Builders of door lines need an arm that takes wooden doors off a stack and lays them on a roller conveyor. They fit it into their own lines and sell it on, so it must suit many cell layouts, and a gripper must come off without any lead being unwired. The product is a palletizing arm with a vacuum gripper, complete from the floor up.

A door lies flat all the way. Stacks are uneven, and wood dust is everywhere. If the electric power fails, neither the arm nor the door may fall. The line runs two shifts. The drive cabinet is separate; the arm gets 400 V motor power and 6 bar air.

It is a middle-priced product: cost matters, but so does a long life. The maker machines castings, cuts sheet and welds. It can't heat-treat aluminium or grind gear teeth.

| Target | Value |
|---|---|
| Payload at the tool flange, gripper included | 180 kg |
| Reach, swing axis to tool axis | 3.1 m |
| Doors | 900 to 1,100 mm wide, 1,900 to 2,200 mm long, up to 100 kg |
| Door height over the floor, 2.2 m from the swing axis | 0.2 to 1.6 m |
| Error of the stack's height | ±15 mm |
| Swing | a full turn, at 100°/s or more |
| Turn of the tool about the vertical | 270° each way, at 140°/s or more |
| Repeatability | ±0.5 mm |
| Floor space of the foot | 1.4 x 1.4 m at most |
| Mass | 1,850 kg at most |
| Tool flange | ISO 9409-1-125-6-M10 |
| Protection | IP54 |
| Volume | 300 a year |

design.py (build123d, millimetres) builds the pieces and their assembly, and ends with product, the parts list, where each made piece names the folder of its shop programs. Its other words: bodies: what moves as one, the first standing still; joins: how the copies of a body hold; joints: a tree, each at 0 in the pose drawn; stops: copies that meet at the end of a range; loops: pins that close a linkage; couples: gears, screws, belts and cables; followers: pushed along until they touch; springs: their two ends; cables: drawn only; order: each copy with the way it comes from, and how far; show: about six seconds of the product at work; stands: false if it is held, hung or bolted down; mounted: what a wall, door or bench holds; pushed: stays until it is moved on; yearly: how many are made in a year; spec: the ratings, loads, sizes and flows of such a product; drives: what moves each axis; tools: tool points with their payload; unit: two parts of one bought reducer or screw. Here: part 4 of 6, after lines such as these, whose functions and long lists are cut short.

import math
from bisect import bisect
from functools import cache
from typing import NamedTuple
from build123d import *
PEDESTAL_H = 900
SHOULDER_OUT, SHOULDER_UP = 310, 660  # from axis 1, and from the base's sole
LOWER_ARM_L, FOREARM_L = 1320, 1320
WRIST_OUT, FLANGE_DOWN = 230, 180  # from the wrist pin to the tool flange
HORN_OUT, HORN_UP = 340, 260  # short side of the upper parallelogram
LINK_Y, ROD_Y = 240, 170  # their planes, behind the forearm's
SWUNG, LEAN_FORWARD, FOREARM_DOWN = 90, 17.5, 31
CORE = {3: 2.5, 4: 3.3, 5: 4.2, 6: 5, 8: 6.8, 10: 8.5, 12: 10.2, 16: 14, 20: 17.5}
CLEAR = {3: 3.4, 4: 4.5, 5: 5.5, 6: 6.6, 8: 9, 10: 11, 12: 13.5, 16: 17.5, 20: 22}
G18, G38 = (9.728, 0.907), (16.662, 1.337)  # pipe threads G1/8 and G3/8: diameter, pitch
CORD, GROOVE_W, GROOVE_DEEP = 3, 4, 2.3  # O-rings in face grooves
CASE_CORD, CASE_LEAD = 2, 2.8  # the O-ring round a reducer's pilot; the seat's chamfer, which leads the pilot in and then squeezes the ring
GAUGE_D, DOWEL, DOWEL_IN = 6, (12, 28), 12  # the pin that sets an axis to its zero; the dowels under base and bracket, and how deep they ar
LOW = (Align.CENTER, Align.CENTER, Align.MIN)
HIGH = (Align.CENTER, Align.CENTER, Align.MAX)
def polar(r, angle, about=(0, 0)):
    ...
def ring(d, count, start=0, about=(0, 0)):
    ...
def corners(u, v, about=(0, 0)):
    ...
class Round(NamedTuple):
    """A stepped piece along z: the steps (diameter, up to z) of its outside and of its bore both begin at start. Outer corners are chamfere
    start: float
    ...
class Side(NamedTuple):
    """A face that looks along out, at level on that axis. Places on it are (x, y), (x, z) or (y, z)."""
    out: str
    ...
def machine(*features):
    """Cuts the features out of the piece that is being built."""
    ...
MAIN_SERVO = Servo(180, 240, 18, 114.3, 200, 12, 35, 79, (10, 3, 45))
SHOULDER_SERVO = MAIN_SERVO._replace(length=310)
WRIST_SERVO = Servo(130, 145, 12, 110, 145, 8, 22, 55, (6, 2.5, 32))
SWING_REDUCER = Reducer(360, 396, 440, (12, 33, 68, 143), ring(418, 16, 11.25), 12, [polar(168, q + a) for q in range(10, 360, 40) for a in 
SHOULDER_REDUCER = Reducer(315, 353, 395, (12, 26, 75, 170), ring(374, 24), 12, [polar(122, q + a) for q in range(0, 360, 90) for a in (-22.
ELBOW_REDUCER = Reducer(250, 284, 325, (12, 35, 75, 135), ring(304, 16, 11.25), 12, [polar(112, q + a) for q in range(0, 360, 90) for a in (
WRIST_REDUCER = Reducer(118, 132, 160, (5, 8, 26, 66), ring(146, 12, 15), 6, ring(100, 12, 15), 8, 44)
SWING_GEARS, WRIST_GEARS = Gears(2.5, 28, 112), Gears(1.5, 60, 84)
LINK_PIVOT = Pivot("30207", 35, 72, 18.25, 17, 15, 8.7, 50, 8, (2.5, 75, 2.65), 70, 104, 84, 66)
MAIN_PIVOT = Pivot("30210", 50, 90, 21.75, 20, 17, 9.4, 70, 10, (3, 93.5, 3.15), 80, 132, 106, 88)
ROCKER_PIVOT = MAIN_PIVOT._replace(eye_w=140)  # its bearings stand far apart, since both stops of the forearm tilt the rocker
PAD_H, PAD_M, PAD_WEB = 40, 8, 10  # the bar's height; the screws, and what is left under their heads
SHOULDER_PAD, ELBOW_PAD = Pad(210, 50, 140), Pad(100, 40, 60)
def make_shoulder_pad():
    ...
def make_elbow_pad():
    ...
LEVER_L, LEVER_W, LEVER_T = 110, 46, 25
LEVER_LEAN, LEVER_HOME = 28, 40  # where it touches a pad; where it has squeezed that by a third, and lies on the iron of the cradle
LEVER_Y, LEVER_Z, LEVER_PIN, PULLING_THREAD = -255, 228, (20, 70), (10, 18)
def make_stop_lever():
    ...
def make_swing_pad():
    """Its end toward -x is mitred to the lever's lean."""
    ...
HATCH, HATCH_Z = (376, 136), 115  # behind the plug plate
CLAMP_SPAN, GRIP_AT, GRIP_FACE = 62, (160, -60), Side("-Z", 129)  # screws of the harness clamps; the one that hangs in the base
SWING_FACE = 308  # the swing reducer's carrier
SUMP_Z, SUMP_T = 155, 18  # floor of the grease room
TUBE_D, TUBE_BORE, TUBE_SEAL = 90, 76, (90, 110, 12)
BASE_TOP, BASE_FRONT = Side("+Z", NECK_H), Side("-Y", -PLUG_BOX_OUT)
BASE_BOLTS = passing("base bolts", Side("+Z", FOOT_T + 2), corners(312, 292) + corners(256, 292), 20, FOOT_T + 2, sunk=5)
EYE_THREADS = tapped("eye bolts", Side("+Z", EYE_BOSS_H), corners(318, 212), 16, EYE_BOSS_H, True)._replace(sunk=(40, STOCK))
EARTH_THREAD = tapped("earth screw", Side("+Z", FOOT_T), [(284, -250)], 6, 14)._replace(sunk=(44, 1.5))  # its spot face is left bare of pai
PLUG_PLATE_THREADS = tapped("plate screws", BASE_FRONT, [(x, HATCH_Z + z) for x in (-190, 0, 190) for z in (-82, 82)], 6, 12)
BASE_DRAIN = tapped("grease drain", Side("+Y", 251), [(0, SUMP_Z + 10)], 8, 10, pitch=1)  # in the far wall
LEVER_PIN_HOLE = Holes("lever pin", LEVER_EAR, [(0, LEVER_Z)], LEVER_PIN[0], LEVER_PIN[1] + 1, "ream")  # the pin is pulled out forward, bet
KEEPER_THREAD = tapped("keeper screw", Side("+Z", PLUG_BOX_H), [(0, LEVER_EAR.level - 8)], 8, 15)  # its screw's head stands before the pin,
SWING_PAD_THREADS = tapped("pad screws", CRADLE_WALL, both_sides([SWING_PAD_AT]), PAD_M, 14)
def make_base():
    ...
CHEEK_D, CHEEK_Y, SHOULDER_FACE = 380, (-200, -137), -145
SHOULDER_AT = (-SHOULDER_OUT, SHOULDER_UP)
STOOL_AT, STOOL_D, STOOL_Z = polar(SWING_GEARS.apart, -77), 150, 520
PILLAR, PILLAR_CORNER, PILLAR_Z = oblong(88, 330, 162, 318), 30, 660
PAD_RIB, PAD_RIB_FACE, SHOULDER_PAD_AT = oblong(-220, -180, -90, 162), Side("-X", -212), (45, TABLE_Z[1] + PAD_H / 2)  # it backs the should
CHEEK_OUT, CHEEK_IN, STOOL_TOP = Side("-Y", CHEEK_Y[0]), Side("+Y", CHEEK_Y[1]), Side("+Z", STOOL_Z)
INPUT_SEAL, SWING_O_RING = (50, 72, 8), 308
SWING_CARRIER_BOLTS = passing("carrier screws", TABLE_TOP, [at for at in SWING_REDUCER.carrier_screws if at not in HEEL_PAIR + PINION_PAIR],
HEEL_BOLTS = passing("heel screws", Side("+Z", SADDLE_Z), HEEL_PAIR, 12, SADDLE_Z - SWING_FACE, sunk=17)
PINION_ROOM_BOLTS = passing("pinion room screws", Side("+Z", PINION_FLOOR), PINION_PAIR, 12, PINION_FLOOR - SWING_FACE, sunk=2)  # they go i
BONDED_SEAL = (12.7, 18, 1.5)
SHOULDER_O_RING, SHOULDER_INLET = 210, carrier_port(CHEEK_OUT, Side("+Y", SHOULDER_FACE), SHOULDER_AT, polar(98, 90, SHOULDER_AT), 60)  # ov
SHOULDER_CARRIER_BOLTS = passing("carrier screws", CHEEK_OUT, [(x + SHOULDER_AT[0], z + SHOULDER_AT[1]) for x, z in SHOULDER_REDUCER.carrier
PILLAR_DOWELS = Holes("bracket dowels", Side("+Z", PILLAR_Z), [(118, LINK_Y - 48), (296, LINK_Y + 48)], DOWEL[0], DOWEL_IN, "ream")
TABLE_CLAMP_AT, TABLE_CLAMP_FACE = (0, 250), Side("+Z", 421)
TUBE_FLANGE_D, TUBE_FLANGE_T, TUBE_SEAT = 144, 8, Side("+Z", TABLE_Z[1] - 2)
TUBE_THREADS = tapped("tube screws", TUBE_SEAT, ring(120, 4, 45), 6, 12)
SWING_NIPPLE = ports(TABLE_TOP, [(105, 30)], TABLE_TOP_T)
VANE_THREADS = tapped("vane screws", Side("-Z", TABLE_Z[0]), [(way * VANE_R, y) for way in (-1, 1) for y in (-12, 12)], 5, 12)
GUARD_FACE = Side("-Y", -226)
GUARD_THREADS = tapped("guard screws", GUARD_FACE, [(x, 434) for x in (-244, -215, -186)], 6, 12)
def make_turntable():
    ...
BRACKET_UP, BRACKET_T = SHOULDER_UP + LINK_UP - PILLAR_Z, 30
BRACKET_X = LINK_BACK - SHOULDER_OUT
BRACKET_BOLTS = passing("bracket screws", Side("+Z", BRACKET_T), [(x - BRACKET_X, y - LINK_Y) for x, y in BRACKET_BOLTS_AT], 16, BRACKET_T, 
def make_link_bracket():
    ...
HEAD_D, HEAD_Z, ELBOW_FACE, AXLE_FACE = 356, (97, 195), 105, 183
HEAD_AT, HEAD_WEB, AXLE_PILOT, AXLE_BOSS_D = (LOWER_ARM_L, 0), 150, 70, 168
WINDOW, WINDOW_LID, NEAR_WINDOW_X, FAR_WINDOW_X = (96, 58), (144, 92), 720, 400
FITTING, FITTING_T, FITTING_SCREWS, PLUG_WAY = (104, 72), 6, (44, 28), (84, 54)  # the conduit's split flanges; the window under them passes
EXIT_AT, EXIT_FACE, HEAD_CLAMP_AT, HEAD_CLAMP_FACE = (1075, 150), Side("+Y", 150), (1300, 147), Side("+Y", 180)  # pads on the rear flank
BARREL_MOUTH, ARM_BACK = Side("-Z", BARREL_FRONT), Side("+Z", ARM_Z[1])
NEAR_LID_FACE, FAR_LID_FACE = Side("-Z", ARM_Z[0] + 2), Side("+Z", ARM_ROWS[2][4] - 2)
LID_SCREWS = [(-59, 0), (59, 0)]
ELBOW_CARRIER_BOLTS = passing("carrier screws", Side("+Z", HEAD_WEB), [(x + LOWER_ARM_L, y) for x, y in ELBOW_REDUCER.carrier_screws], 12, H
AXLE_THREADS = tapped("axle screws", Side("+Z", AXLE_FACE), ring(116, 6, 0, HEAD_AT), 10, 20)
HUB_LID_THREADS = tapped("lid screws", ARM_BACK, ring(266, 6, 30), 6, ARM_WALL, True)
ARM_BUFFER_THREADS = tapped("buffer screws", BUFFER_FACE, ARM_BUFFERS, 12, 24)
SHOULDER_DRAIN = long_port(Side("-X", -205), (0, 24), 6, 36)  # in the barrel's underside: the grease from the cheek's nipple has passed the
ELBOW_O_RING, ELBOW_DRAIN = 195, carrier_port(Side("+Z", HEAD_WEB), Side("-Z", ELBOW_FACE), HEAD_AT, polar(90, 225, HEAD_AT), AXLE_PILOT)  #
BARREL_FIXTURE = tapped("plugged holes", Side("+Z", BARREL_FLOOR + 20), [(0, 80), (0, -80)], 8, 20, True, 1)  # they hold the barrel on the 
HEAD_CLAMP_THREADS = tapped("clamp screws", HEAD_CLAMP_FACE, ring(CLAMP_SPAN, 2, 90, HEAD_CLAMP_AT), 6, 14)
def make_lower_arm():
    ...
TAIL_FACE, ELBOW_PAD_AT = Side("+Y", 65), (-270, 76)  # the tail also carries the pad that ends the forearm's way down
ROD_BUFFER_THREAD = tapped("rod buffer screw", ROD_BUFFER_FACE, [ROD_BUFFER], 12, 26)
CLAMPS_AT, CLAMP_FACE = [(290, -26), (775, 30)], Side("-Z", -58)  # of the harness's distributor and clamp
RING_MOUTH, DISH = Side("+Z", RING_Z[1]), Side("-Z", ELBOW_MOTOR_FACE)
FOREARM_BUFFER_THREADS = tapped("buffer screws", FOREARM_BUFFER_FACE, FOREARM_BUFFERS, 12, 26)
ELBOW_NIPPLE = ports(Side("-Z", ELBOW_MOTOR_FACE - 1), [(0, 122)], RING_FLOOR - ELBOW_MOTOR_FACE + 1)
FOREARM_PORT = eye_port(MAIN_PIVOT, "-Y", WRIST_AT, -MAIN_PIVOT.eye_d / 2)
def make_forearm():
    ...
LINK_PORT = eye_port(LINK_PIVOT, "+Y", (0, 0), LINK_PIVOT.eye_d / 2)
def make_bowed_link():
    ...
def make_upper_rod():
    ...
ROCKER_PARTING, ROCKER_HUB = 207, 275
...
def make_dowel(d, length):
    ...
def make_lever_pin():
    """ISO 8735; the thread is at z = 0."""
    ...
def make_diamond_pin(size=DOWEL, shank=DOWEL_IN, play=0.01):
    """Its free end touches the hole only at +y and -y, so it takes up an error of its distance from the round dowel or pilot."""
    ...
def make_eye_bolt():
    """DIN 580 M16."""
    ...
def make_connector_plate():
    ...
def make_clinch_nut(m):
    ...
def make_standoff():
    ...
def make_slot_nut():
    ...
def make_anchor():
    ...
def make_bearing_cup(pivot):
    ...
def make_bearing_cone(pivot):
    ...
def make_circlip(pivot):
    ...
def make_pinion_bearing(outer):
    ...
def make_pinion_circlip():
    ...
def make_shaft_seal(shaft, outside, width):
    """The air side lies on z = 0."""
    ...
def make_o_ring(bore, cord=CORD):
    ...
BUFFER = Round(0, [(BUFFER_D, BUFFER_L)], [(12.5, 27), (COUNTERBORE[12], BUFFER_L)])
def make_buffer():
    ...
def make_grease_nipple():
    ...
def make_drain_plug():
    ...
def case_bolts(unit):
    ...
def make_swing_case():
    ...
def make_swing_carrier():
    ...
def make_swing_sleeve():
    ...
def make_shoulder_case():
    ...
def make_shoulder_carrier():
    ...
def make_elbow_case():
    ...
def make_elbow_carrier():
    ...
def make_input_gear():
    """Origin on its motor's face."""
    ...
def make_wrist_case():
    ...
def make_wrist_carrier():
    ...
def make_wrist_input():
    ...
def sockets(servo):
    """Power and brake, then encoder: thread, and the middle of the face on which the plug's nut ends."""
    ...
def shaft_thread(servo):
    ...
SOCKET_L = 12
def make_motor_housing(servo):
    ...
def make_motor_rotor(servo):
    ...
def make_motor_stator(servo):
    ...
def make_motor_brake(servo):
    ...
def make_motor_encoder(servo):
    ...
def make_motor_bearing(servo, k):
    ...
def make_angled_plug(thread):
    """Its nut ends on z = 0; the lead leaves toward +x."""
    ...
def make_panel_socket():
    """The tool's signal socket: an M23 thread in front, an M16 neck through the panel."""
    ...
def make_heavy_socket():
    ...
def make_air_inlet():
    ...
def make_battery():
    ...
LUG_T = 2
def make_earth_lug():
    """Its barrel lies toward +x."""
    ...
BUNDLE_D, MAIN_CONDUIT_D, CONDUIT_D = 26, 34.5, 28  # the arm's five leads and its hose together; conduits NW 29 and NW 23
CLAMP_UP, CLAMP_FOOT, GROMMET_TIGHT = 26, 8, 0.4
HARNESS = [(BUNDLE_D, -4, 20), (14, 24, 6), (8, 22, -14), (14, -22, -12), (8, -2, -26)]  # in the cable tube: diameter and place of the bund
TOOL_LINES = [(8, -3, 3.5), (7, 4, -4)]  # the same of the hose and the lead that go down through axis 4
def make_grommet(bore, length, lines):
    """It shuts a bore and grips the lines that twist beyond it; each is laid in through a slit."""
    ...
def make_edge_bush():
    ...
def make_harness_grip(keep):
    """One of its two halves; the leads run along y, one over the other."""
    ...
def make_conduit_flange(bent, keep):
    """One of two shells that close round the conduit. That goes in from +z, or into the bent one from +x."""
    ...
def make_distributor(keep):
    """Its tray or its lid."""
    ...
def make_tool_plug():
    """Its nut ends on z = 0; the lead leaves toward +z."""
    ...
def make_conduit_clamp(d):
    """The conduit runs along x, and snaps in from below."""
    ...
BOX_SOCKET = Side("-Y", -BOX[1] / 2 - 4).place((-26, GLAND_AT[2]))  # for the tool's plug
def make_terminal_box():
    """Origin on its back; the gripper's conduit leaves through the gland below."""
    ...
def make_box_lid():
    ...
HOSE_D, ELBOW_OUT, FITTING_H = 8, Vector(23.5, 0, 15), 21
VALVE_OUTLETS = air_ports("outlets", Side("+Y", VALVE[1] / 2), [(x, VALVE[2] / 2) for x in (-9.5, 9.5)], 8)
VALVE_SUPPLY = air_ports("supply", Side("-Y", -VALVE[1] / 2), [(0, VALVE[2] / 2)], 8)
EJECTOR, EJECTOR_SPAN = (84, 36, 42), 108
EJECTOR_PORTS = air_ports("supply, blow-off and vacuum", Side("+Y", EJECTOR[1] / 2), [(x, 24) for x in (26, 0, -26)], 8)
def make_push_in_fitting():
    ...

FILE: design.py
@cache
def make_push_in_elbow():
    """The hose goes in from +x."""
    with BuildPart() as elbow:
        extrude(hexagon(13), 5)
        revolve(Round(-6, [(G18[0], 0), (12.5, 5), (15, 22.5)], lead=0.5).section(), Axis.Z)
        with Locations(Plane((0, 0, ELBOW_OUT.Z), z_dir=(1, 0, 0))):
            Cylinder(6.6, ELBOW_OUT.X, align=LOW)
            Cylinder(HOSE_D / 2 + 0.1, ELBOW_OUT.X, align=LOW, mode=Mode.SUBTRACT)
        Cylinder(2.8, 2 * ELBOW_OUT.Z + 2, mode=Mode.SUBTRACT)
    return elbow.part


def make_valve():
    """It lies on its side, with the two spools along x and a coil at each end."""
    with BuildPart() as valve:
        Box(*VALVE, align=LOW)
        fillet(valve.edges().filter_by(Axis.X), 1)
        with Locations(*VALVE_SCREWS):
            Hole(CLEAR[3] / 2)
        machine(VALVE_OUTLETS, VALVE_SUPPLY)
    return valve.part


@cache
def make_valve_coil():
    with BuildPart() as coil:
        with Locations((VALVE[0] / 2 + 19, 0, 0.3)):
            Box(38, VALVE[1] - 1, VALVE[2] - 0.6, align=LOW)
        with Locations((VALVE[0] / 2 + 25, 25, 1)):
            Box(25, 26, VALVE[2] - 2, align=LOW)  # its plug
    return coil.part


def make_ejector():
    with BuildPart() as ejector:
        with BuildSketch():
            RectangleRounded(EJECTOR_SPAN + 20, EJECTOR[1], 4)
            with GridLocations(EJECTOR_SPAN, 0, 2, 1):
                Circle(CLEAR[8] / 2, mode=Mode.SUBTRACT)
        extrude(amount=ANGLE_T)
        Box(*EJECTOR, align=LOW)
        with Locations((20, 0, EJECTOR[2])):
            Cylinder(12, 18, align=LOW)  # the silencer
        machine(EJECTOR_PORTS)
    return ejector.part


def make_vacuum_switch():
    return turned_piece(Round(-6, [(G18[0], 0), (16, 8), (22, 44), (12, 56)], lead=0.5))


def make_panel_sensor():
    return turned_piece(Round(-22, [(SENSOR_D, 28), (9, 36)], lead=0.5))


@cache
def make_cup_plate():
    """Origin on top of its hub."""
    return revolved((G38[0] / 2, 0), (52, 0), (55, -3), (55, -30), (CUP_D / 2 - 8, -33), (CUP_D / 2 - 8, -38), (6, -38), (6, -CUP_THREAD_L - 3), (G38[0] / 2, -CUP_THREAD_L - 3))


@cache
def make_cup_lip():
    r = CUP_D / 2
    return revolved((r - 8, -33), (r - 4, -34), (r, -CUP_H + 1), (r - 1, -CUP_H), (r - 12, -42), (20, -42), (20, -38), (r - 8, -38))


@cache
def make_end_cap():
    with BuildPart() as cap:
        with BuildSketch():
            RectangleRounded(PROFILE, PROFILE, 2)
        extrude(amount=4)
        Cylinder(CORE[8] / 2 + 0.04, 10, align=HIGH)  # pressed into the core
    return cap.part


# ================================================================ where the links stand
def along(origin, angle):
    """A link's frame: x at this angle above +x, z along the horizontal axes."""
    c, s = polar(1, angle)
    return Plane(origin, x_dir=(c, 0, s), z_dir=(0, 1, 0)).location


def spot(frame, *point):
    return (frame * Pos(*point)).position


def heading(frame, *way):
    return spot(frame, *way) - frame.position


FLIP = Rot(180, 0, 0)
BASE = Pos(0, 0, PEDESTAL_H)
SHOULDER = spot(BASE, -SHOULDER_OUT, 0, SHOULDER_UP)
LOWER = along(SHOULDER, 90 + LEAN_FORWARD)
ELBOW = spot(LOWER, LOWER_ARM_L, 0, 0)
FORE = along(ELBOW, 180 + FOREARM_DOWN)
WRIST = spot(FORE, FOREARM_L, 0, 0)
BRACKET = BASE * Pos(BRACKET_X, LINK_Y, PILLAR_Z)
LINK = along(spot(BRACKET, 0, 0, BRACKET_UP), 90 + LEAN_FORWARD)
ROCKER = along(ELBOW, 180)
ROD = along(spot(ROCKER, HORN_OUT, HORN_UP, ROD_Y), 180 + FOREARM_DOWN)
HAND = Pos(WRIST)
TOOL = HAND * Pos(*TOOL_AT, -FLANGE_DOWN)
FRAME = TOOL * Pos(0, 0, FRAME_Z)

# pivots: frame, body of the fork, body of the eye
LINK_PIVOTS = [(BRACKET * Side("-Y", 0).place((0, BRACKET_UP)), "turntable", "link"), (LINK * Pos(LOWER_ARM_L, 0, 0), "link", "rocker"),
               (ROD, "rod", "rocker"), (ROD * Pos(FOREARM_L, 0, 0), "rod", "wrist")]
MAIN_PIVOTS = [(HAND * Side("-Y", 0).place(), "wrist", "forearm"), (LOWER * Pos(*HEAD_AT, ROCKER_HUB) * FLIP, "lower arm", "rocker")]
WRIST_PIN, AXLE_PLACE = MAIN_PIVOTS[0][0], MAIN_PIVOTS[1][0]

# drives; a wheel has a tooth toward its pinion, a pinion a gap toward its wheel
STOOL_ANGLE = math.degrees(math.atan2(STOOL_AT[1], STOOL_AT[0]))
LARGE_SERVOS = [MAIN_SERVO, SHOULDER_SERVO, MAIN_SERVO]  # of axes 1 to 3; flange, shaft and plugs are the same
MAIN_MOTORS = [BASE * STOOL_TOP.place(STOOL_AT) * Rot(0, 0, 90), BASE * CHEEK_OUT.place(SHOULDER_AT), FORE * DISH.place() * Rot(0, 0, -90)]
MAIN_ROTORS = [BASE * STOOL_TOP.place(STOOL_AT) * Rot(0, 0, STOOL_ANGLE + 180 / SWING_GEARS.pinion), *MAIN_MOTORS[1:]]
WRIST_MOTOR = HAND * MOTOR4_FACE.place(MOTOR4_AT)
WRIST_ROTOR = WRIST_MOTOR * Rot(0, 0, 90 + 180 / WRIST_GEARS.pinion)
SWING_UNIT = BASE * Pos(0, 0, SWING_FACE)
SWING_INPUT = SWING_UNIT * Rot(0, 0, STOOL_ANGLE)
ARM_CASES = [LOWER * Side("-Z", SHOULDER_FACE).place(), FORE * Pos(0, 0, ELBOW_FACE)]
ARM_CARRIERS = [BASE * Side("-Y", SHOULDER_FACE).place(SHOULDER_AT), LOWER * Pos(*HEAD_AT, ELBOW_FACE)]
WRIST_UNIT = HAND * Side("-Z", WRIST_FACE).place(TOOL_AT)
WRIST_SHAFT = WRIST_UNIT * Rot(0, 0, 90)
SWING_WHEEL_PLACE, WRIST_WHEEL_PLACE = SWING_INPUT * Pos(0, 0, SLEEVE_TOP), WRIST_SHAFT * Pos(0, 0, -WRIST_INPUT_SEAT) * FLIP
PINION_BEARING_PLACE = MAIN_ROTORS[0] * Pos(0, 0, PINION_SEAT)
LEVER = BASE * Side("-Y", LEVER_Y + LEVER_T / 2).place((0, LEVER_Z)) * Rot(0, 0, LEVER_LEAN)
SWING_PADS = [BASE * Pos(x, LEVER_Y, z) * Rot(0, 0, 180 * (x < 0)) for x, z in SWING_PAD_THREADS.at]
SHOULDER_PAD_PLACE, ELBOW_PAD_PLACE = BASE * PAD_RIB_FACE.place(SHOULDER_PAD_AT), FORE * TAIL_FACE.place(ELBOW_PAD_AT)
TUBE, WRIST_TUBE_PLACE = BASE * TUBE_SEAT.place(), HAND * WRIST_TUBE_SEAT.place(TOOL_AT)

# plug plate, holder, column and gripper
PANEL = BASE * BASE_FRONT.place((0, HATCH_Z))
PANEL_FACE = PANEL * Pos(0, 0, PLATE_SHEET)
EARTH_LUGS = [PANEL_FACE * Pos(*EARTH_AT), BASE * EARTH_THREAD.places()[0] * Rot(0, 0, -90)]
BOARD_PLACE = PANEL_FACE * Pos(*BOARD_AT, -STANDOFF[1]) * FLIP
HOLDER_PLACE = HAND * DECK_TOP.place((HOLDER_THREADS.at[0][0], 0))
TOOL_SOCKET = HOLDER_PLACE * Side("-X", HOLDER_TOE - HOLDER[0]).place((0, HOLDER_SOCKET))
FIN_PLACE = TOOL * Side("-Y", FIN_T / 2).place((-(COLUMN_D + FIN[0]) / 2, FIN_Z))
BOX_PLACE = FIN_PLACE * Pos(*BOX_AT, FIN_T)
VALVE_PLACE = FIN_PLACE * Plane((*VALVE_AT, 0), x_dir=(0, -1, 0), z_dir=(0, 0, -1)).location
FOOT_PLACE, MOUNT_PLACE = TOOL * Pos(0, 0, -COLUMN_L), TOOL * Pos(0, 0, FRAME_TOP)
MANIFOLD_PLACE, EJECTOR_PLACE = (MOUNT_PLACE * Pos(x, BEAMS_Y[0], 0) for x in (MANIFOLD_X, EJECTOR_X))
SENSOR_BRACKET = FRAME * Side("-Z", -PROFILE / 2).place((0, BEAMS_Y[-1]))
SENSOR = SENSOR_BRACKET * Pos(0, SENSOR_OUT, 0)
STEMS = [MOUNT_PLACE * Pos(x, y, 0) for x, y in corners(RAIL_X, STEM_Y) + [(-RAIL_X, 0), (RAIL_X, 0)]]
RAILS = [FRAME * Rot(0, 0, turn) * Pos(RAIL_X, 0, 0) for turn in (0, 180)]
ANGLES = [FRAME * Pos(x, y, 0) * Rot(0, 0, turn) for (x, y), turn in zip(corners(BEAM_L / 2, BEAMS_Y[-1] + PROFILE / 2), (-90, 180, 90, 0))]
WINDOW_LIDS = [LOWER * NEAR_LID_FACE.place((NEAR_WINDOW_X, 0)), LOWER * FAR_LID_FACE.place((FAR_WINDOW_X, 0))]
BUFFERS = [*[LOWER * at for at in ARM_BUFFER_THREADS.places()], *[FORE * at for at in FOREARM_BUFFER_THREADS.places() + ROD_BUFFER_THREAD.places()]]

# what holds the harness, from the base to the wrist
GRIP, HUB_LID = BASE * GRIP_FACE.place(GRIP_AT), LOWER * ARM_BACK.place()
POST_PLACE = LOWER * HEAD_CLAMP_FACE.place(HEAD_CLAMP_AT)
MAIN_CLAMPS = [BASE * TABLE_CLAMP_FACE.place(TABLE_CLAMP_AT) * Rot(0, 0, 90), POST_PLACE * POST_FACE.place(POST_CLAMP_AT)]
SWIVEL, EXIT = HUB_LID * Pos(0, 0, PLATE_SHEET), LOWER * EXIT_FACE.place(EXIT_AT)
DISTRIBUTOR_PLACE = FORE * CLAMP_FACE.place(CLAMPS_AT[0])
CLAMPS = [FORE * CLAMP_FACE.place(CLAMPS_AT[1]), HAND * DECK_TOP.place(WRIST_CLAMP_AT)]
TOOL_PLUG_PLACE = BOX_PLACE * BOX_SOCKET


def on(frame, holes, above=0):
    return [frame * at for at in holes.places(above)]


def at_each(frame, points, z=0, turn=Rot()):
    return [frame * Pos(*point, z) * turn for point in points]


def plug_on(motor, servo, k, way):
    return motor * Plane(sockets(servo)[k][1], x_dir=way, z_dir=(1, 0, 0)).location


def draw_screw(rotor, servo, metal):
    return rotor * Pos(0, 0, -servo.shaft_l - metal) * FLIP


def sleeve_screw(frame, shape):
    return frame * Pos(0, 0, shape.bore[0][1]) * FLIP


def dowel_pair(frame, holes, depth=DOWEL_IN):
    """The round dowel and the diamond pin; x runs from one to the other."""
    a, b = (holes.side.point(at, depth) for at in holes.at)
    return [frame * Plane(at, x_dir=b - a, z_dir=(0, 0, 1)).location for at in (a, b)]


def o_ring_at(frame):
    return frame * Pos(0, 0, CORD / 2 - GROOVE_DEEP)


def case_o_ring(frame, unit):
    return frame * Pos(0, 0, -unit.depths[2] - 0.3 * CASE_LEAD) * make_o_ring(unit.case, CASE_CORD)


SLEEVES = [*[(frame, sleeve_shape(LINK_PIVOT)) for frame, _, _ in LINK_PIVOTS], (WRIST_PIN, sleeve_shape(MAIN_PIVOT)), (AXLE_PLACE, AXLE_CAP)]
DOWEL_PAIRS = [dowel_pair(BASE * Pos(0, 0, -PLATE_T), TOP_PLATE_DOWELS), dowel_pair(BASE, PILLAR_DOWELS)]
FOOT_PAIR = dowel_pair(MOUNT_PLACE, MOUNT_PINS, FOOT_DOWEL_IN)
CAP, BUTTON = "ISO4762", "ISO7380"  # cap screws are of class 12.9; all screws go in with thread lock, pipe threads with sealant; the base bolts get 400 N m; in the gripper, M8 get 20 N m and M10 35 N m
SCREWS = {  # standard, thread, length, where the heads bear
    "Base bolt": (CAP, 20, 70, on(BASE, BASE_BOLTS)),
    "Keeper screw": (CAP, 8, 12, on(BASE, KEEPER_THREAD)),
    "Swing pad screw": (BUTTON, PAD_M, 50, on(BASE, SWING_PAD_THREADS, PAD_H)),
    "Pad screw": (CAP, PAD_M, 25, on(SHOULDER_PAD_PLACE, SHOULDER_PAD.bolts) + on(ELBOW_PAD_PLACE, ELBOW_PAD.bolts)),
    "Plate screw": (BUTTON, 6, 12, on(BASE, PLUG_PLATE_THREADS, PLATE_SHEET)),
    "Battery lid screw": (BUTTON, 5, 10, at_each(PANEL_FACE, BATTERY_LID_SCREWS, LID_SHEET)),
    "Battery screw": (BUTTON, 3, 8, at_each(PANEL_FACE * Pos(*BATTERY_AT), ring(BATTERY_SPAN, 2), LID_SHEET)),
    "Socket screw": (CAP, 5, 12, at_each(PANEL_FACE, SOCKET_SCREWS, 5)),
    "Earth screw": (CAP, 6, 12, [lug * Pos(0, 0, LUG_T) for lug in EARTH_LUGS]),
    "Board screw": (BUTTON, 3, 8, at_each(PANEL_FACE, BOARD_SCREWS, -STANDOFF[1] - BOARD_T, FLIP)),
    "Swing case screw": (CAP, 12, 55, on(SWING_UNIT, case_bolts(SWING_REDUCER))),
    "Swing wheel screw": (CAP, 8, 30, on(SWING_WHEEL_PLACE, SWING_WHEEL_BOLTS)),
    "Swing carrier screw": (CAP, 12, 110, on(BASE, SWING_CARRIER_BOLTS)),
    "Heel screw": (CAP, 12, 150, on(BASE, HEEL_BOLTS)),
    "Pinion room screw": (CAP, 12, 40, on(BASE, PINION_ROOM_BOLTS, BONDED_SEAL[2])),
    "Tube screw": (CAP, 6, 20, on(BASE, TUBE_THREADS, TUBE_TOP)),
    "Vane screw": (CAP, 5, 12, on(BASE, VANE_THREADS, PLATE_SHEET)),
    "Guard screw": (BUTTON, 6, 12, on(BASE, GUARD_THREADS, PLATE_SHEET)),
    "Bracket screw": (CAP, 16, 50, on(BRACKET, BRACKET_BOLTS)),
    "Main motor screw": (CAP, 12, 35, [at for motor in MAIN_MOTORS for at in at_each(motor, ring(MAIN_SERVO.circle, 4, 45), MAIN_SERVO.flange)]),
    "Main draw screw": (CAP, 12, 55, [draw_screw(rotor, MAIN_SERVO, MAIN_DRAW) for rotor in MAIN_ROTORS]),
    "Shoulder case screw": (CAP, 12, 70, on(ARM_CASES[0], case_bolts(SHOULDER_REDUCER))),
    "Shoulder carrier screw": (CAP, 16, 60, on(BASE, SHOULDER_CARRIER_BOLTS)),
    "Elbow case screw": (CAP, 12, 70, on(ARM_CASES[1], case_bolts(ELBOW_REDUCER))),
    "Elbow carrier screw": (CAP, 12, 65, on(LOWER, ELBOW_CARRIER_BOLTS)),
    "Hub lid screw": (BUTTON, 6, 12, on(LOWER, HUB_LID_THREADS, PLATE_SHEET)),
    "Window lid screw": (BUTTON, 5, 10, [at for lid in WINDOW_LIDS for at in at_each(lid, LID_SCREWS, LID_SHEET)]),
    "Buffer screw": (CAP, 12, 45, [at * Pos(0, 0, BUFFER.bore[0][1]) for at in BUFFERS]),
    "Axle screw": (CAP, 10, 25, on(AXLE_PLACE, AXLE_BOLTS)),
    "Pin screw": (CAP, 6, 16, [*[at for frame, _, _ in LINK_PIVOTS for at in on(frame, pin_bolts(LINK_PIVOT))], *on(WRIST_PIN, pin_bolts(MAIN_PIVOT))]),
    "Sleeve screw": (CAP, 10, PIN_SCREW, [sleeve_screw(*sleeve) for sleeve in SLEEVES]),
    "Clamp screw": (CAP, 6, 20, [at for clamp in (GRIP * Rot(0, 0, 90), *MAIN_CLAMPS, DISTRIBUTOR_PLACE, *CLAMPS) for at in at_each(clamp, ring(CLAMP_SPAN, 2, 90), CLAMP_FOOT)]),
    "Fitting screw": (CAP, 5, 16, [at for fitting in (SWIVEL, EXIT) for at in at_each(fitting, corners(*FITTING_SCREWS), FITTING_T)]),
    "Wrist case screw": (CAP, 6, 35, on(WRIST_UNIT, case_bolts(WRIST_REDUCER))),
    "Wrist wheel screw": (CAP, 6, 25, on(WRIST_WHEEL_PLACE, WRIST_WHEEL_BOLTS)),
    "Wrist tube screw": (CAP, 5, 12, on(WRIST_TUBE_PLACE, WRIST_TUBE_BOLTS)),
    "Wrist draw screw": (CAP, 8, 25, [draw_screw(WRIST_ROTOR, WRIST_SERVO, WRIST_DRAW)]),
    "Wrist motor screw": (CAP, 8, 25, at_each(WRIST_MOTOR, ring(WRIST_SERVO.circle, 4, 45), WRIST_SERVO.flange)),
    "Post screw": (BUTTON, 6, 12, on(LOWER, HEAD_CLAMP_THREADS, PLATE_SHEET)),
    "Holder screw": (BUTTON, 6, 12, on(HAND, HOLDER_THREADS, PLATE_SHEET)),
    "Shield screw": (BUTTON, 6, 12, on(HAND, SHIELD_THREADS, PLATE_SHEET)),
    "Flange screw": (CAP, 8, 35, on(TOOL, FLANGE_BOLTS)),
    "Column screw": (CAP, 10, 30, on(TOOL, COLUMN_BOLTS)),
    "Column foot screw": (CAP, 10, 35, on(MOUNT_PLACE, FOOT_BOLTS)),
    "Box screw": (CAP, 6, 16, at_each(FIN_PLACE, BOX_SCREWS, 0, FLIP)),
    "Valve screw": (CAP, 3, 25, at_each(VALVE_PLACE, VALVE_SCREWS, VALVE[2])),
    "Beam screw": (BUTTON, 8, 30, [at for rail in RAILS for at in on(rail, RAIL_BOLTS)]),
    "Mount screw": (CAP, 8, 25, on(MOUNT_PLACE, MOUNT_BOLTS)),
    "Angle screw": (BUTTON, 8, 16, [at for angle in ANGLES for holes in ANGLE_BOLTS for at in on(angle, holes)]),
    "Manifold screw": (CAP, 8, 35, on(MANIFOLD_PLACE, MANIFOLD_BOLTS)),
    "Ejector screw": (CAP, 8, 16, at_each(EJECTOR_PLACE, ring(EJECTOR_SPAN, 2), ANGLE_T)),
    "Sensor screw": (BUTTON, 8, 12, [SENSOR_BRACKET * Pos(0, 0, PLATE_SHEET)]),
}
IN_SLOTS = {"Angle screw": ANGLE_T, "Mount screw": MOUNT_T, "Manifold screw": MANIFOLD[2], "Ejector screw": ANGLE_T, "Sensor screw": PLATE_SHEET}  # what each clamps
SIGNS = corners(1, 1)
RAIL_IN = LEG / 2 - LEG_R - RAIL / 2  # from a leg's middle to a rail's
RAIL_LEVELS = (LOW_RAIL_Z, PEDESTAL_H - PLATE_T - RAIL / 2)

PLACES = {name: places for name, (*_, places) in SCREWS.items()} | {
    "Foot plate": at_each(Pos(), corners(*FOOT_PLATE_AT)),
    "Anchor": [at for foot in corners(*FOOT_PLATE_AT) for at in at_each(Pos(), corners(ANCHOR_SPAN / 2, ANCHOR_SPAN / 2, foot), PLATE_T)],
    "Leg": at_each(Pos(), corners(*LEG_AT), PEDESTAL_H / 2),
    "Side rail": [Pos(way * (LEG_AT[0] + RAIL_IN), 0, z) * Rot(90, 0, 0) for z in RAIL_LEVELS for way in (-1, 1)],
    "Front rail": [Pos(0, way * (LEG_AT[1] + RAIL_IN), z) * Rot(0, 90, 0) for z in RAIL_LEVELS for way in (-1, 1)],
    "Gusset": [Plane((a * (LEG_AT[0] + u), b * (LEG_AT[1] + v), PLATE_T), x_dir=out, z_dir=Vector(out).cross(Vector(0, 0, 1))).location * Pos(0, 0, -GUSSET_T / 2) for a, b in SIGNS
               for u, v, out in ((LEG / 2, LEG_R + GUSSET_T / 2 - LEG / 2, (a, 0, 0)), (LEG_R + GUSSET_T / 2 - LEG / 2, LEG / 2, (0, b, 0)))],
    "Diamond pin": [second for _, second in DOWEL_PAIRS], "Eye bolt": on(BASE, EYE_THREADS), "Fixture plug": on(LOWER, BARREL_FIXTURE),
    "Base washer": at_each(BASE, BASE_BOLTS.at, -PLATE_T, FLIP), "Base nut": at_each(BASE, BASE_BOLTS.at, -PLATE_T - BASE_WASHER[2], FLIP),

    "Swing pad": SWING_PADS, "Bonded seal": on(BASE, PINION_ROOM_BOLTS),
    "Hub lid nut": at_each(HUB_LID, corners(*FITTING_SCREWS), 0, FLIP), "Post nut": at_each(MAIN_CLAMPS[1], ring(CLAMP_SPAN, 2, 90), -PLATE_SHEET, FLIP),
    "Clinch nut": at_each(PANEL, BATTERY_LID_SCREWS + SOCKET_SCREWS, 0, FLIP),
    "Standoff": at_each(PANEL_FACE, BOARD_SCREWS, 0, FLIP), "Earth lug": EARTH_LUGS,
    "Zero vane": [BASE * Rot(0, 0, turn) * VANE_THREADS.side.place((-VANE_THREADS.at[0][0], 0)) for turn in (180, 0)],
    "Main motor": MAIN_MOTORS[::2], "Main rotor": MAIN_ROTORS[::2], "Preload shim": [frame * Pos(0, 0, shape.bore[1][1]) for frame, shape in SLEEVES],
    "Input seal": [motor * Pos(0, 0, INPUT_SEAL[2] - 22) * FLIP for motor in MAIN_MOTORS[1:]],
    "Main motor O-ring": [o_ring_at(motor) for motor in MAIN_MOTORS],
    "Main power plug": [plug_on(motor, servo, 0, way) for motor, servo, way in zip(MAIN_MOTORS, LARGE_SERVOS, ((0, 0, -1), (0, -1, 0), (0, 1, 0)))],
    "Small plug": [*[plug_on(motor, servo, 1, (0, way, 0)) for motor, servo, way in zip(MAIN_MOTORS, LARGE_SERVOS, (-1, -1, 1))], *[plug_on(WRIST_MOTOR, WRIST_SERVO, k, (0, 1, 0)) for k in (0, 1)],
                   TOOL_SOCKET * Pos(0, 0, 5) * Rot(0, 0, 90)],
    "Grease nipple": [on(frame, holes)[0] for frame, holes in ((BASE, SWING_NIPPLE), (BASE, SHOULDER_INLET[0]), (FORE, ELBOW_NIPPLE), (HAND, WRIST_NIPPLE))],
    "Pivot nipple": [on(frame, port[0])[0] for frame, port in ((LINK, LINK_PORT), *[(ROCKER, port) for port in ROCKER_PORTS], (FORE, FOREARM_PORT), (HAND, HORN_PORT))],
    "Drain plug": [on(frame, holes)[-1] for frame, holes in ((BASE, BASE_DRAIN), (LOWER, SHOULDER_DRAIN[0]), (LOWER, ELBOW_DRAIN[0]), (TOOL, FLANGE_DRAIN[0]))],
    "Window lid": WINDOW_LIDS, "Buffer": BUFFERS, "Conduit clamp": CLAMPS, "Main conduit clamp": MAIN_CLAMPS,
    "Valve coil": [VALVE_PLACE, VALVE_PLACE * Pos(0, 0, VALVE[2]) * Rot(0, 180, 0)], "Connector plate": SCREWS["Beam screw"][3],
    "Link pin": [frame for frame, _, _ in LINK_PIVOTS],
    "Foot dowel": FOOT_PAIR[:1], "Foot diamond pin": FOOT_PAIR[1:], "Frame rail": RAILS, "Cross beam": [FRAME * Pos(0, y, 0) * Rot(0, 0, 90) for y in BEAMS_Y], "Corner angle": ANGLES,
    "End cap": [rail * Side(way + "Y", int(way + "1") * FRAME_L / 2).place() for rail in RAILS for way in "-+"],
    "Slot nut": [at * Pos(0, 0, -clamped - SLOT_LIP) for name, clamped in IN_SLOTS.items() for at in SCREWS[name][3]],
    "Stem": STEMS, "Stem spring": [stem * Pos(0, 0, -STEM_DROP) for stem in STEMS],
    "Thin nut": [*[stem * Pos(0, 0, 3 + k * NUTS[16][1]) for k in (0, 1) for stem in STEMS], PANEL * Pos(*AIR_AT) * FLIP, TOOL_SOCKET * Pos(0, 0, -PLATE_SHEET) * FLIP],
    "Sensor nut": [SENSOR * Pos(0, 0, PLATE_SHEET), SENSOR * FLIP],
    "Push-in elbow": [*[stem * Pos(0, 0, STEM_TOP) * Rot(0, 0, -90 * b) for stem, (_, b) in zip(STEMS, SIGNS + SIGNS[2:])],
                      *[at * Rot(0, 0, 90) for at in on(VALVE_PLACE, VALVE_OUTLETS)], *on(VALVE_PLACE, VALVE_SUPPLY)],
    "Push-in fitting": [*on(MANIFOLD_PLACE, MANIFOLD_PORTS), *on(MANIFOLD_PLACE, MANIFOLD_ENDS[0]), *on(EJECTOR_PLACE, EJECTOR_PORTS)],
}
for size, sizes, pivots in (("Link", [LINK_PIVOT] * len(LINK_PIVOTS), LINK_PIVOTS), ("Main", [MAIN_PIVOT, ROCKER_PIVOT], MAIN_PIVOTS)):
    halves = [(pivot, frame * half) for pivot, (frame, _, _) in zip(sizes, pivots) for half in (Rot(), FLIP)]
    PLACES |= {f"{size} bearing cup": [half * Pos(0, 0, pivot.cone - pivot.width) for pivot, half in halves],
               f"{size} circlip": [half * Pos(0, 0, pivot.cone - pivot.width - pivot.clip[0]) for pivot, half in halves],
               f"{size} pivot seal": [half * Pos(0, 0, pivot.eye_w / 2 - pivot.seal_w) for pivot, half in halves]}  # the lips look outward, so that old grease gets out
for name, like in (("Main motor", ("Main stator", "Main brake", "Main encoder", "Main front bearing", "Main rear bearing")), ("Link pin", ("Link sleeve",)), ("Link bearing cup", ("Link bearing cone",)),
                   ("Main bearing cup", ("Main bearing cone",)), ("Stem", ("Guide bush", "Stem washer")), ("Stem spring", ("Cup plate", "Cup lip"))):
    PLACES |= dict.fromkeys(like, PLACES[name])


def screws(name):
    standard, m, length, places = SCREWS[name]
    return [at * make_screw(standard, m, length) for at in places]


def copies(name, piece):
    return [at * piece for at in PLACES[name]]


if __name__ == "__main__":
    assembly = Compound(children=[
        *copies("Foot plate", make_foot_plate()),  # Foot plate
        *copies("Anchor", make_anchor()),  # Anchor
        *copies("Leg", make_leg()),  # Leg
        *copies("Side rail", make_side_rail()),  # Side rail
        *copies("Front rail", make_front_rail()),  # Front rail
        *copies("Gusset", make_gusset()),  # Gusset
        Pos(0, 0, PEDESTAL_H - PLATE_T) * make_top_plate(),  # Top plate-1
        BASE * make_base(),  # Base-1
        DOWEL_PAIRS[0][0] * make_dowel(*DOWEL),  # Base dowel-1
        *copies("Diamond pin", make_diamond_pin()),  # Diamond pin
        *copies("Eye bolt", make_eye_bolt()),  # Eye bolt
        LEVER * make_stop_lever(),  # Stop lever-1
        on(BASE, LEVER_PIN_HOLE, LEVER_PIN[1] - LEVER_PIN_HOLE.depth)[0] * FLIP * make_lever_pin(),  # Lever pin-1
        *copies("Swing pad", make_swing_pad()),  # Swing pad
        *copies("Base washer", make_washer(*BASE_WASHER)),  # Base washer
        *copies("Base nut", make_nut(20)),  # Base nut
        GRIP * make_harness_grip(Keep.TOP),  # Harness grip-1
        GRIP * make_harness_grip(Keep.BOTTOM),  # Grip cover-1
        PANEL * make_plug_plate(),  # Plug plate-1
        *copies("Clinch nut", make_clinch_nut(5)),  # Clinch nut
        PANEL * Pos(*EARTH_AT) * FLIP * make_clinch_nut(6),  # Earth nut-1
        *copies("Earth lug", make_earth_lug()),  # Earth lug
        *copies("Standoff", make_standoff()),  # Standoff
        BOARD_PLACE * make_battery_board(),  # Battery board-1
        PANEL_FACE * Pos(*BATTERY_AT) * make_battery_lid(),  # Battery lid-1
        PANEL_FACE * Pos(*BATTERY_AT) * FLIP * make_battery(),  # Battery-1
        PANEL_FACE * Pos(*SOCKET_AT) * make_heavy_socket(),  # Heavy socket-1
        PANEL_FACE * Pos(*AIR_AT) * make_air_inlet(),  # Air inlet-1
        BASE * Pos(0, 0, SUMP_Z + 3 - TUBE_SEAL[2]) * make_shaft_seal(*TUBE_SEAL),  # Tube seal-1
        SWING_UNIT * make_swing_case(),  # Swing reducer case-1
        SWING_UNIT * make_swing_carrier(),  # Swing reducer carrier-1
        case_o_ring(SWING_UNIT, SWING_REDUCER),  # Swing case O-ring-1
        o_ring_at(SWING_UNIT * FLIP) * make_o_ring(SWING_O_RING),  # Swing carrier O-ring-1
        SWING_INPUT * make_swing_sleeve(),  # Swing reducer sleeve-1
        SWING_WHEEL_PLACE * make_swing_wheel(),  # Swing wheel-1
        MAIN_ROTORS[0] * make_swing_pinion(),  # Swing pinion-1
        PINION_BEARING_PLACE * make_pinion_bearing(outer=False),  # Pinion bearing inner ring-1
        PINION_BEARING_PLACE * make_pinion_bearing(outer=True),  # Pinion bearing outer ring-1
        MAIN_ROTORS[0] * Pos(0, 0, PINION_GROOVE) * make_pinion_circlip(),  # Pinion circlip-1
        BASE * make_turntable(),  # Turntable-1
        *copies("Bonded seal", make_washer(*BONDED_SEAL)),  # Bonded seal
        SHOULDER_PAD_PLACE * make_shoulder_pad(),  # Shoulder pad-1
        *copies("Zero vane", make_zero_vane()),  # Zero vane
        BASE * GUARD_FACE.place(GUARD_AT) * make_cable_guard(),  # Cable guard-1
        TUBE * make_cable_tube(),  # Cable tube-1
        TUBE * Pos(0, 0, TUBE_COLLAR[1]) * make_tube_flange(),  # Tube flange-1
        o_ring_at(TUBE) * make_o_ring(98),  # Tube O-ring-1
        TUBE * Pos(0, 0, TUBE_TOP) * make_grommet(TUBE_BORE, 20, HARNESS),  # Tube grommet-1
        TUBE * Pos(0, 0, -TUBE_L) * FLIP * make_edge_bush(),  # Edge bush-1
        DOWEL_PAIRS[1][0] * make_dowel(*DOWEL),  # Bracket dowel-1
        BRACKET * make_link_bracket(),  # Link bracket-1
        *copies("Main motor", make_motor_housing(MAIN_SERVO)),  # Main motor
        *copies("Main stator", make_motor_stator(MAIN_SERVO)),  # Main stator
        *copies("Main rotor", make_motor_rotor(MAIN_SERVO)),  # Main rotor
        *copies("Main front bearing", make_motor_bearing(MAIN_SERVO, 0)),  # Main front bearing
        *copies("Main rear bearing", make_motor_bearing(MAIN_SERVO, 1)),  # Main rear bearing
        *copies("Main brake", make_motor_brake(MAIN_SERVO)),  # Main brake
        *copies("Main encoder", make_motor_encoder(MAIN_SERVO)),  # Main encoder
        MAIN_MOTORS[1] * make_motor_housing(SHOULDER_SERVO),  # Shoulder motor-1
        MAIN_MOTORS[1] * make_motor_stator(SHOULDER_SERVO),  # Shoulder stator-1
        MAIN_ROTORS[1] * make_motor_rotor(SHOULDER_SERVO),  # Shoulder rotor-1
        MAIN_MOTORS[1] * make_motor_bearing(SHOULDER_SERVO, 0),  # Shoulder front bearing-1
        MAIN_MOTORS[1] * make_motor_bearing(SHOULDER_SERVO, 1),  # Shoulder rear bearing-1
        MAIN_MOTORS[1] * make_motor_brake(SHOULDER_SERVO),  # Shoulder brake-1
        MAIN_MOTORS[1] * make_motor_encoder(SHOULDER_SERVO),  # Shoulder encoder-1
        *copies("Main motor O-ring", make_o_ring(120)),  # Main motor O-ring
        *copies("Main power plug", make_angled_plug(40)),  # Main power plug
        *copies("Small plug", make_angled_plug(23)),  # Small plug
        ARM_CASES[0] * make_shoulder_case(),  # Shoulder reducer case-1
        ARM_CARRIERS[0] * make_shoulder_carrier(),  # Shoulder reducer carrier-1
        MAIN_ROTORS[1] * make_input_gear(),  # Shoulder input gear-1
        case_o_ring(ARM_CASES[0], SHOULDER_REDUCER),  # Shoulder case O-ring-1
        ARM_CASES[1] * make_elbow_case(),  # Elbow reducer case-1
        ARM_CARRIERS[1] * make_elbow_carrier(),  # Elbow reducer carrier-1
        MAIN_ROTORS[2] * make_input_gear(),  # Elbow input gear-1
        case_o_ring(ARM_CASES[1], ELBOW_REDUCER),  # Elbow case O-ring-1
        *copies("Input seal", make_shaft_seal(*INPUT_SEAL)),  # Input seal
        o_ring_at(ARM_CARRIERS[0] * FLIP) * make_o_ring(SHOULDER_O_RING),  # Shoulder carrier O-ring-1
        o_ring_at(ARM_CARRIERS[1] * FLIP) * make_o_ring(ELBOW_O_RING),  # Carrier O-ring-1
        *copies("Grease nipple", make_grease_nipple()),  # Grease nipple
        *copies("Pivot nipple", make_grease_nipple()),  # Pivot nipple
        *copies("Drain plug", make_drain_plug()),  # Drain plug
        *copies("Fixture plug", make_drain_plug()),  # Fixture plug
        LOWER * make_lower_arm(),  # Lower arm-1
        HUB_LID * make_hub_lid(),  # Hub lid-1
        *copies("Hub lid nut", make_clinch_nut(5)),  # Hub lid nut
        SWIVEL * make_conduit_flange(bent=False, keep=Keep.TOP),  # Conduit swivel-1
        SWIVEL * make_conduit_flange(bent=False, keep=Keep.BOTTOM),  # Swivel shell-1
        EXIT * make_conduit_flange(bent=True, keep=Keep.TOP),  # Conduit elbow-1
        EXIT * make_conduit_flange(bent=True, keep=Keep.BOTTOM),  # Elbow shell-1
        POST_PLACE * make_conduit_post(),  # Conduit post-1
        *copies("Post nut", make_clinch_nut(6)),  # Post nut
        *copies("Main conduit clamp", make_conduit_clamp(MAIN_CONDUIT_D)),  # Main conduit clamp
        *copies("Window lid", make_window_lid()),  # Window lid
        *copies("Buffer", make_buffer()),  # Buffer
        FORE * make_forearm(),  # Forearm-1
        ELBOW_PAD_PLACE * make_elbow_pad(),  # Elbow pad-1
        DISTRIBUTOR_PLACE * make_distributor(Keep.BOTTOM),  # Conduit distributor-1
        DISTRIBUTOR_PLACE * make_distributor(Keep.TOP),  # Distributor lid-1
        *copies("Conduit clamp", make_conduit_clamp(CONDUIT_D)),  # Conduit clamp
        AXLE_PLACE * make_rocker_axle(),  # Rocker axle-1
        o_ring_at(LOWER * AXLE_THREADS.side.place(HEAD_AT)) * make_o_ring(80),  # Axle O-ring-1
        AXLE_PLACE * make_axle_cap(),  # Axle cap-1
        ROCKER * make_rocker(),  # Rocker-1
        LINK * make_bowed_link(),  # Bowed link-1
        ROD * make_upper_rod(),  # Upper rod-1
        *copies("Link pin", make_link_pin()),  # Link pin
        *copies("Link sleeve", make_link_sleeve()),  # Link sleeve
        *copies("Preload shim", make_washer(*SHIM)),  # Preload shim
        *copies("Link bearing cup", make_bearing_cup(LINK_PIVOT)),  # Link bearing cup
        *copies("Link bearing cone", make_bearing_cone(LINK_PIVOT)),  # Link bearing cone
        *copies("Link circlip", make_circlip(LINK_PIVOT)),  # Link circlip
        *copies("Link pivot seal", make_shaft_seal(LINK_PIVOT.land, LINK_PIVOT.outside, LINK_PIVOT.seal_w)),  # Link pivot seal
        WRIST_PIN * make_wrist_pin(),  # Wrist pin-1
        WRIST_PIN * make_wrist_sleeve(),  # Wrist sleeve-1
        *copies("Main bearing cup", make_bearing_cup(MAIN_PIVOT)),  # Main bearing cup
        *copies("Main bearing cone", make_bearing_cone(MAIN_PIVOT)),  # Main bearing cone
        *copies("Main circlip", make_circlip(MAIN_PIVOT)),  # Main circlip
        *copies("Main pivot seal", make_shaft_seal(MAIN_PIVOT.land, MAIN_PIVOT.outside, MAIN_PIVOT.seal_w)),  # Main pivot seal
        HAND * make_wrist_housing(),  # Wrist housing-1
        WRIST_MOTOR * make_motor_housing(WRIST_SERVO),  # Wrist motor-1
        WRIST_MOTOR * make_motor_stator(WRIST_SERVO),  # Wrist stator-1
        WRIST_ROTOR * make_motor_rotor(WRIST_SERVO),  # Wrist rotor-1
        WRIST_MOTOR * make_motor_bearing(WRIST_SERVO, 0),  # Wrist front bearing-1
        WRIST_MOTOR * make_motor_bearing(WRIST_SERVO, 1),  # Wrist rear bearing-1
        WRIST_MOTOR * make_motor_brake(WRIST_SERVO),  # Wrist brake-1
        WRIST_MOTOR * make_motor_encoder(WRIST_SERVO),  # Wrist encoder-1
        o_ring_at(WRIST_MOTOR) * make_o_ring(116),  # Wrist motor O-ring-1
        WRIST_ROTOR * make_wrist_pinion(),  # Wrist pinion-1
        WRIST_WHEEL_PLACE * make_wrist_wheel(),  # Wrist wheel-1
        WRIST_UNIT * make_wrist_case(),  # Wrist reducer case-1
        WRIST_UNIT * make_wrist_carrier(),  # Wrist reducer carrier-1
        WRIST_SHAFT * make_wrist_input(),  # Wrist reducer sleeve-1
        case_o_ring(WRIST_UNIT, WRIST_REDUCER),  # Wrist case O-ring-1
        WRIST_TUBE_PLACE * make_wrist_tube(),  # Wrist tube-1
        o_ring_at(WRIST_TUBE_PLACE) * make_o_ring(32),  # Wrist tube O-ring-1
        TOOL * Pos(0, 0, FLANGE_SEAL_Z) * make_shaft_seal(*FLANGE_SEAL),  # Flange seal-1
        o_ring_at(TOOL * Pos(0, 0, FLANGE_T)) * make_o_ring(FLANGE_O_RING),  # Flange O-ring-1
        HAND * DECK_FLANK.place((-WRIST_OUT, SHIELD_THREADS.at[0][1])) * make_motor_shield(),  # Motor shield-1
        HOLDER_PLACE * make_plug_holder(),  # Plug holder-1
        TOOL_SOCKET * make_panel_socket(),  # Tool socket-1
        TOOL * make_tool_flange(),  # Tool flange-1
        TOOL * FLANGE_PIN.side.place(FLANGE_PIN.at[0], TOOL_DOWEL_IN) * make_diamond_pin(TOOL_DOWEL, TOOL_DOWEL_IN),  # Tool dowel-1
        TOOL * make_column_head(),  # Column head-1
        TOOL * Pos(0, 0, -COLUMN_L / 2) * make_column_tube(),  # Column tube-1
        FOOT_PLACE * make_column_foot(),  # Column foot-1
        FIN_PLACE * make_column_fin(),  # Column fin-1
        BOX_PLACE * make_terminal_box(),  # Terminal box-1
        BOX_PLACE * Pos(0, 0, BOX[2] - 10) * make_box_lid(),  # Box lid-1
        TOOL_PLUG_PLACE * make_tool_plug(),  # Tool plug-1
        VALVE_PLACE * make_valve(),  # Valve-1
        *copies("Valve coil", make_valve_coil()),  # Valve coil
        MOUNT_PLACE * make_mount_plate(),  # Mount plate-1
        MOUNT_PLACE * FLIP * make_grommet(FOOT_BORE, MOUNT_T, [(d, x, -y) for d, x, y in TOOL_LINES]),  # Plate grommet-1
        *copies("Foot dowel", make_dowel(*FOOT_DOWEL)),  # Foot dowel
        *copies("Foot diamond pin", make_diamond_pin(FOOT_DOWEL, FOOT_DOWEL_IN, FOOT_PIN_PLAY)),  # Foot diamond pin
        *copies("Frame rail", make_frame_rail()),  # Frame rail
        *copies("Cross beam", make_cross_beam()),  # Cross beam
        *copies("Connector plate", make_connector_plate()),  # Connector plate
        *copies("Corner angle", make_corner_angle()),  # Corner angle
        *copies("End cap", make_end_cap()),  # End cap
        *copies("Slot nut", make_slot_nut()),  # Slot nut
        *copies("Guide bush", make_guide_bush()),  # Guide bush
        *copies("Stem", make_stem()),  # Stem
        *copies("Stem spring", make_stem_spring()),  # Stem spring
        *copies("Stem washer", make_washer(17, 30, 3)),  # Stem washer
        *copies("Thin nut", make_nut(16)),  # Thin nut
        *copies("Cup plate", make_cup_plate()),  # Cup plate
        *copies("Cup lip", make_cup_lip()),  # Cup lip
        MANIFOLD_PLACE * make_manifold(),  # Manifold-1
        on(MANIFOLD_PLACE, MANIFOLD_ENDS[1])[0] * make_vacuum_switch(),  # Vacuum switch-1
        EJECTOR_PLACE * make_ejector(),  # Ejector-1
        *copies("Push-in elbow", make_push_in_elbow()),  # Push-in elbow
        *copies("Push-in fitting", make_push_in_fitting()),  # Push-in fitting
        SENSOR_BRACKET * make_sensor_bracket(),  # Sensor bracket-1
        SENSOR * FLIP * make_panel_sensor(),  # Panel sensor-1
        *copies("Sensor nut", make_nut(SENSOR_D)),  # Sensor nut
        *screws("Base bolt"),  # Base bolt
        *screws("Keeper screw"),  # Keeper screw
        *screws("Swing pad screw"),  # Swing pad screw
        *screws("Pad screw"),  # Pad screw
        *screws("Plate screw"),  # Plate screw
        *screws("Battery lid screw"),  # Battery lid screw
        *screws("Battery screw"),  # Battery screw
        *screws("Socket screw"),  # Socket screw
        *screws("Earth screw"),  # Earth screw
        *screws("Board screw"),  # Board screw
        *screws("Swing case screw"),  # Swing case screw
        *screws("Swing wheel screw"),  # Swing wheel screw
        *screws("Swing carrier screw"),  # Swing carrier screw
        *screws("Heel screw"),  # Heel screw
        *screws("Pinion room screw"),  # Pinion room screw
        *screws("Tube screw"),  # Tube screw
        *screws("Vane screw"),  # Vane screw
        *screws("Guard screw"),  # Guard screw
        *screws("Bracket screw"),  # Bracket screw
        *screws("Main motor screw"),  # Main motor screw
        *screws("Main draw screw"),  # Main draw screw
        *screws("Shoulder case screw"),  # Shoulder case screw
        *screws("Shoulder carrier screw"),  # Shoulder carrier screw
        *screws("Elbow case screw"),  # Elbow case screw
        *screws("Elbow carrier screw"),  # Elbow carrier screw
        *screws("Hub lid screw"),  # Hub lid screw
        *screws("Window lid screw"),  # Window lid screw
        *screws("Buffer screw"),  # Buffer screw
        *screws("Axle screw"),  # Axle screw
        *screws("Pin screw"),  # Pin screw
        *screws("Sleeve screw"),  # Sleeve screw
        *screws("Clamp screw"),  # Clamp screw
        *screws("Fitting screw"),  # Fitting screw
        *screws("Wrist case screw"),  # Wrist case screw
        *screws("Wrist wheel screw"),  # Wrist wheel screw
        *screws("Wrist tube screw"),  # Wrist tube screw
        *screws("Wrist draw screw"),  # Wrist draw screw
        *screws("Wrist motor screw"),  # Wrist motor screw
        *screws("Post screw"),  # Post screw
        *screws("Holder screw"),  # Holder screw
        *screws("Shield screw"),  # Shield screw
        *screws("Flange screw"),  # Flange screw
        *screws("Column screw"),  # Column screw
        *screws("Column foot screw"),  # Column foot screw
        *screws("Box screw"),  # Box screw
        *screws("Valve screw"),  # Valve screw
        *screws("Beam screw"),  # Beam screw
        *screws("Mount screw"),  # Mount screw
        *screws("Angle screw"),  # Angle screw
        *screws("Manifold screw"),  # Manifold screw
        *screws("Ejector screw"),  # Ejector screw
        *screws("Sensor screw"),  # Sensor screw
    ])


# ================================================================ lists for the product
def of(*names):
    """All the copies of these pieces."""
    return [f"{name}-{k + 1}" for name in names for k in range(len(PLACES.get(name, [0])))]


def nth(name, *numbers):
    return [f"{name}-{k}" for k in numbers]


def share(name, k, count):
    """The k-th lot of count copies."""
    return of(name)[(k - 1) * count:k * count]


def listed(vector):
    return [round(v, 4) + 0.0 for v in vector]


def made(name, material, finish, **words):
    return {name: {"folder": name.lower().replace(" ", "_"), "material": material, "finish": finish, **words}}

def bought(name, unit, material, finish, grams, *threads, **words):
    return {name: {"bought": unit, "material": material, "finish": finish, "grams": grams, **({"threads": list(threads)} if threads else {}), **words}}


def thread(male, d, pitch, start, end):
    return {"male": male, "d": d, "pitch": pitch, "from": listed(start), "to": listed(end)}


def inner(*patterns):
    return [thread(False, holes.d, holes.pitch, holes.side.point(at), holes.side.point(at, holes.depth)) for holes in patterns for at in holes.at]


def stud(d, pitch, z0, z1):
    return thread(True, d, pitch, (0, 0, z0), (0, 0, z1))


MOTOR_PARTS = ("motor", "stator", "front bearing", "rear bearing", "brake", "encoder")


def servo_pieces(size, servo, unit, grams):
    plugs = [thread(True, d, 1.5 if d > 30 else 1, at, at + Vector(SOCKET_L, 0, 0)) for d, at in sockets(servo)]
    parts = [("aluminium", "black paint", plugs), ("copper and electrical steel", "copper", []), ("bearing steel", "ground steel", []), ("bearing steel", "ground steel", []),
             ("steel", "blackened steel", []), ("plastic and glass", "dark grey plastic", []), ("steel and magnets", "ground steel", inner(shaft_thread(servo)))]
    return {name: entry for part, (material, finish, threads), weight in zip((*MOTOR_PARTS, "rotor"), parts, grams)
            for name, entry in bought(f"{size} {part}", unit, material, finish, weight, *threads).items()}


def motor(size, k=1):
    return [f"{size} {part}-{k}" for part in MOTOR_PARTS]


def pivot_pieces(size, pivot, grams):
    bearing = f"taper roller bearing {pivot.bearing}, {pivot.bore} x {pivot.outside} x {pivot.width}"
    return (bought(f"{size} bearing cup", bearing, "bearing steel 100Cr6", "ground steel", grams[0]) | bought(f"{size} bearing cone", bearing, "bearing steel 100Cr6", "ground steel", grams[1])
            | bought(f"{size} circlip", f"bore circlip DIN 472 {pivot.outside} x {pivot.clip[0]}, groove {pivot.clip[1]} x {pivot.clip[2]}", "spring steel", "blackened steel", grams[2], flexible=True)
            | seal_piece(f"{size} pivot seal", (pivot.land, pivot.outside, pivot.seal_w), grams[3]))
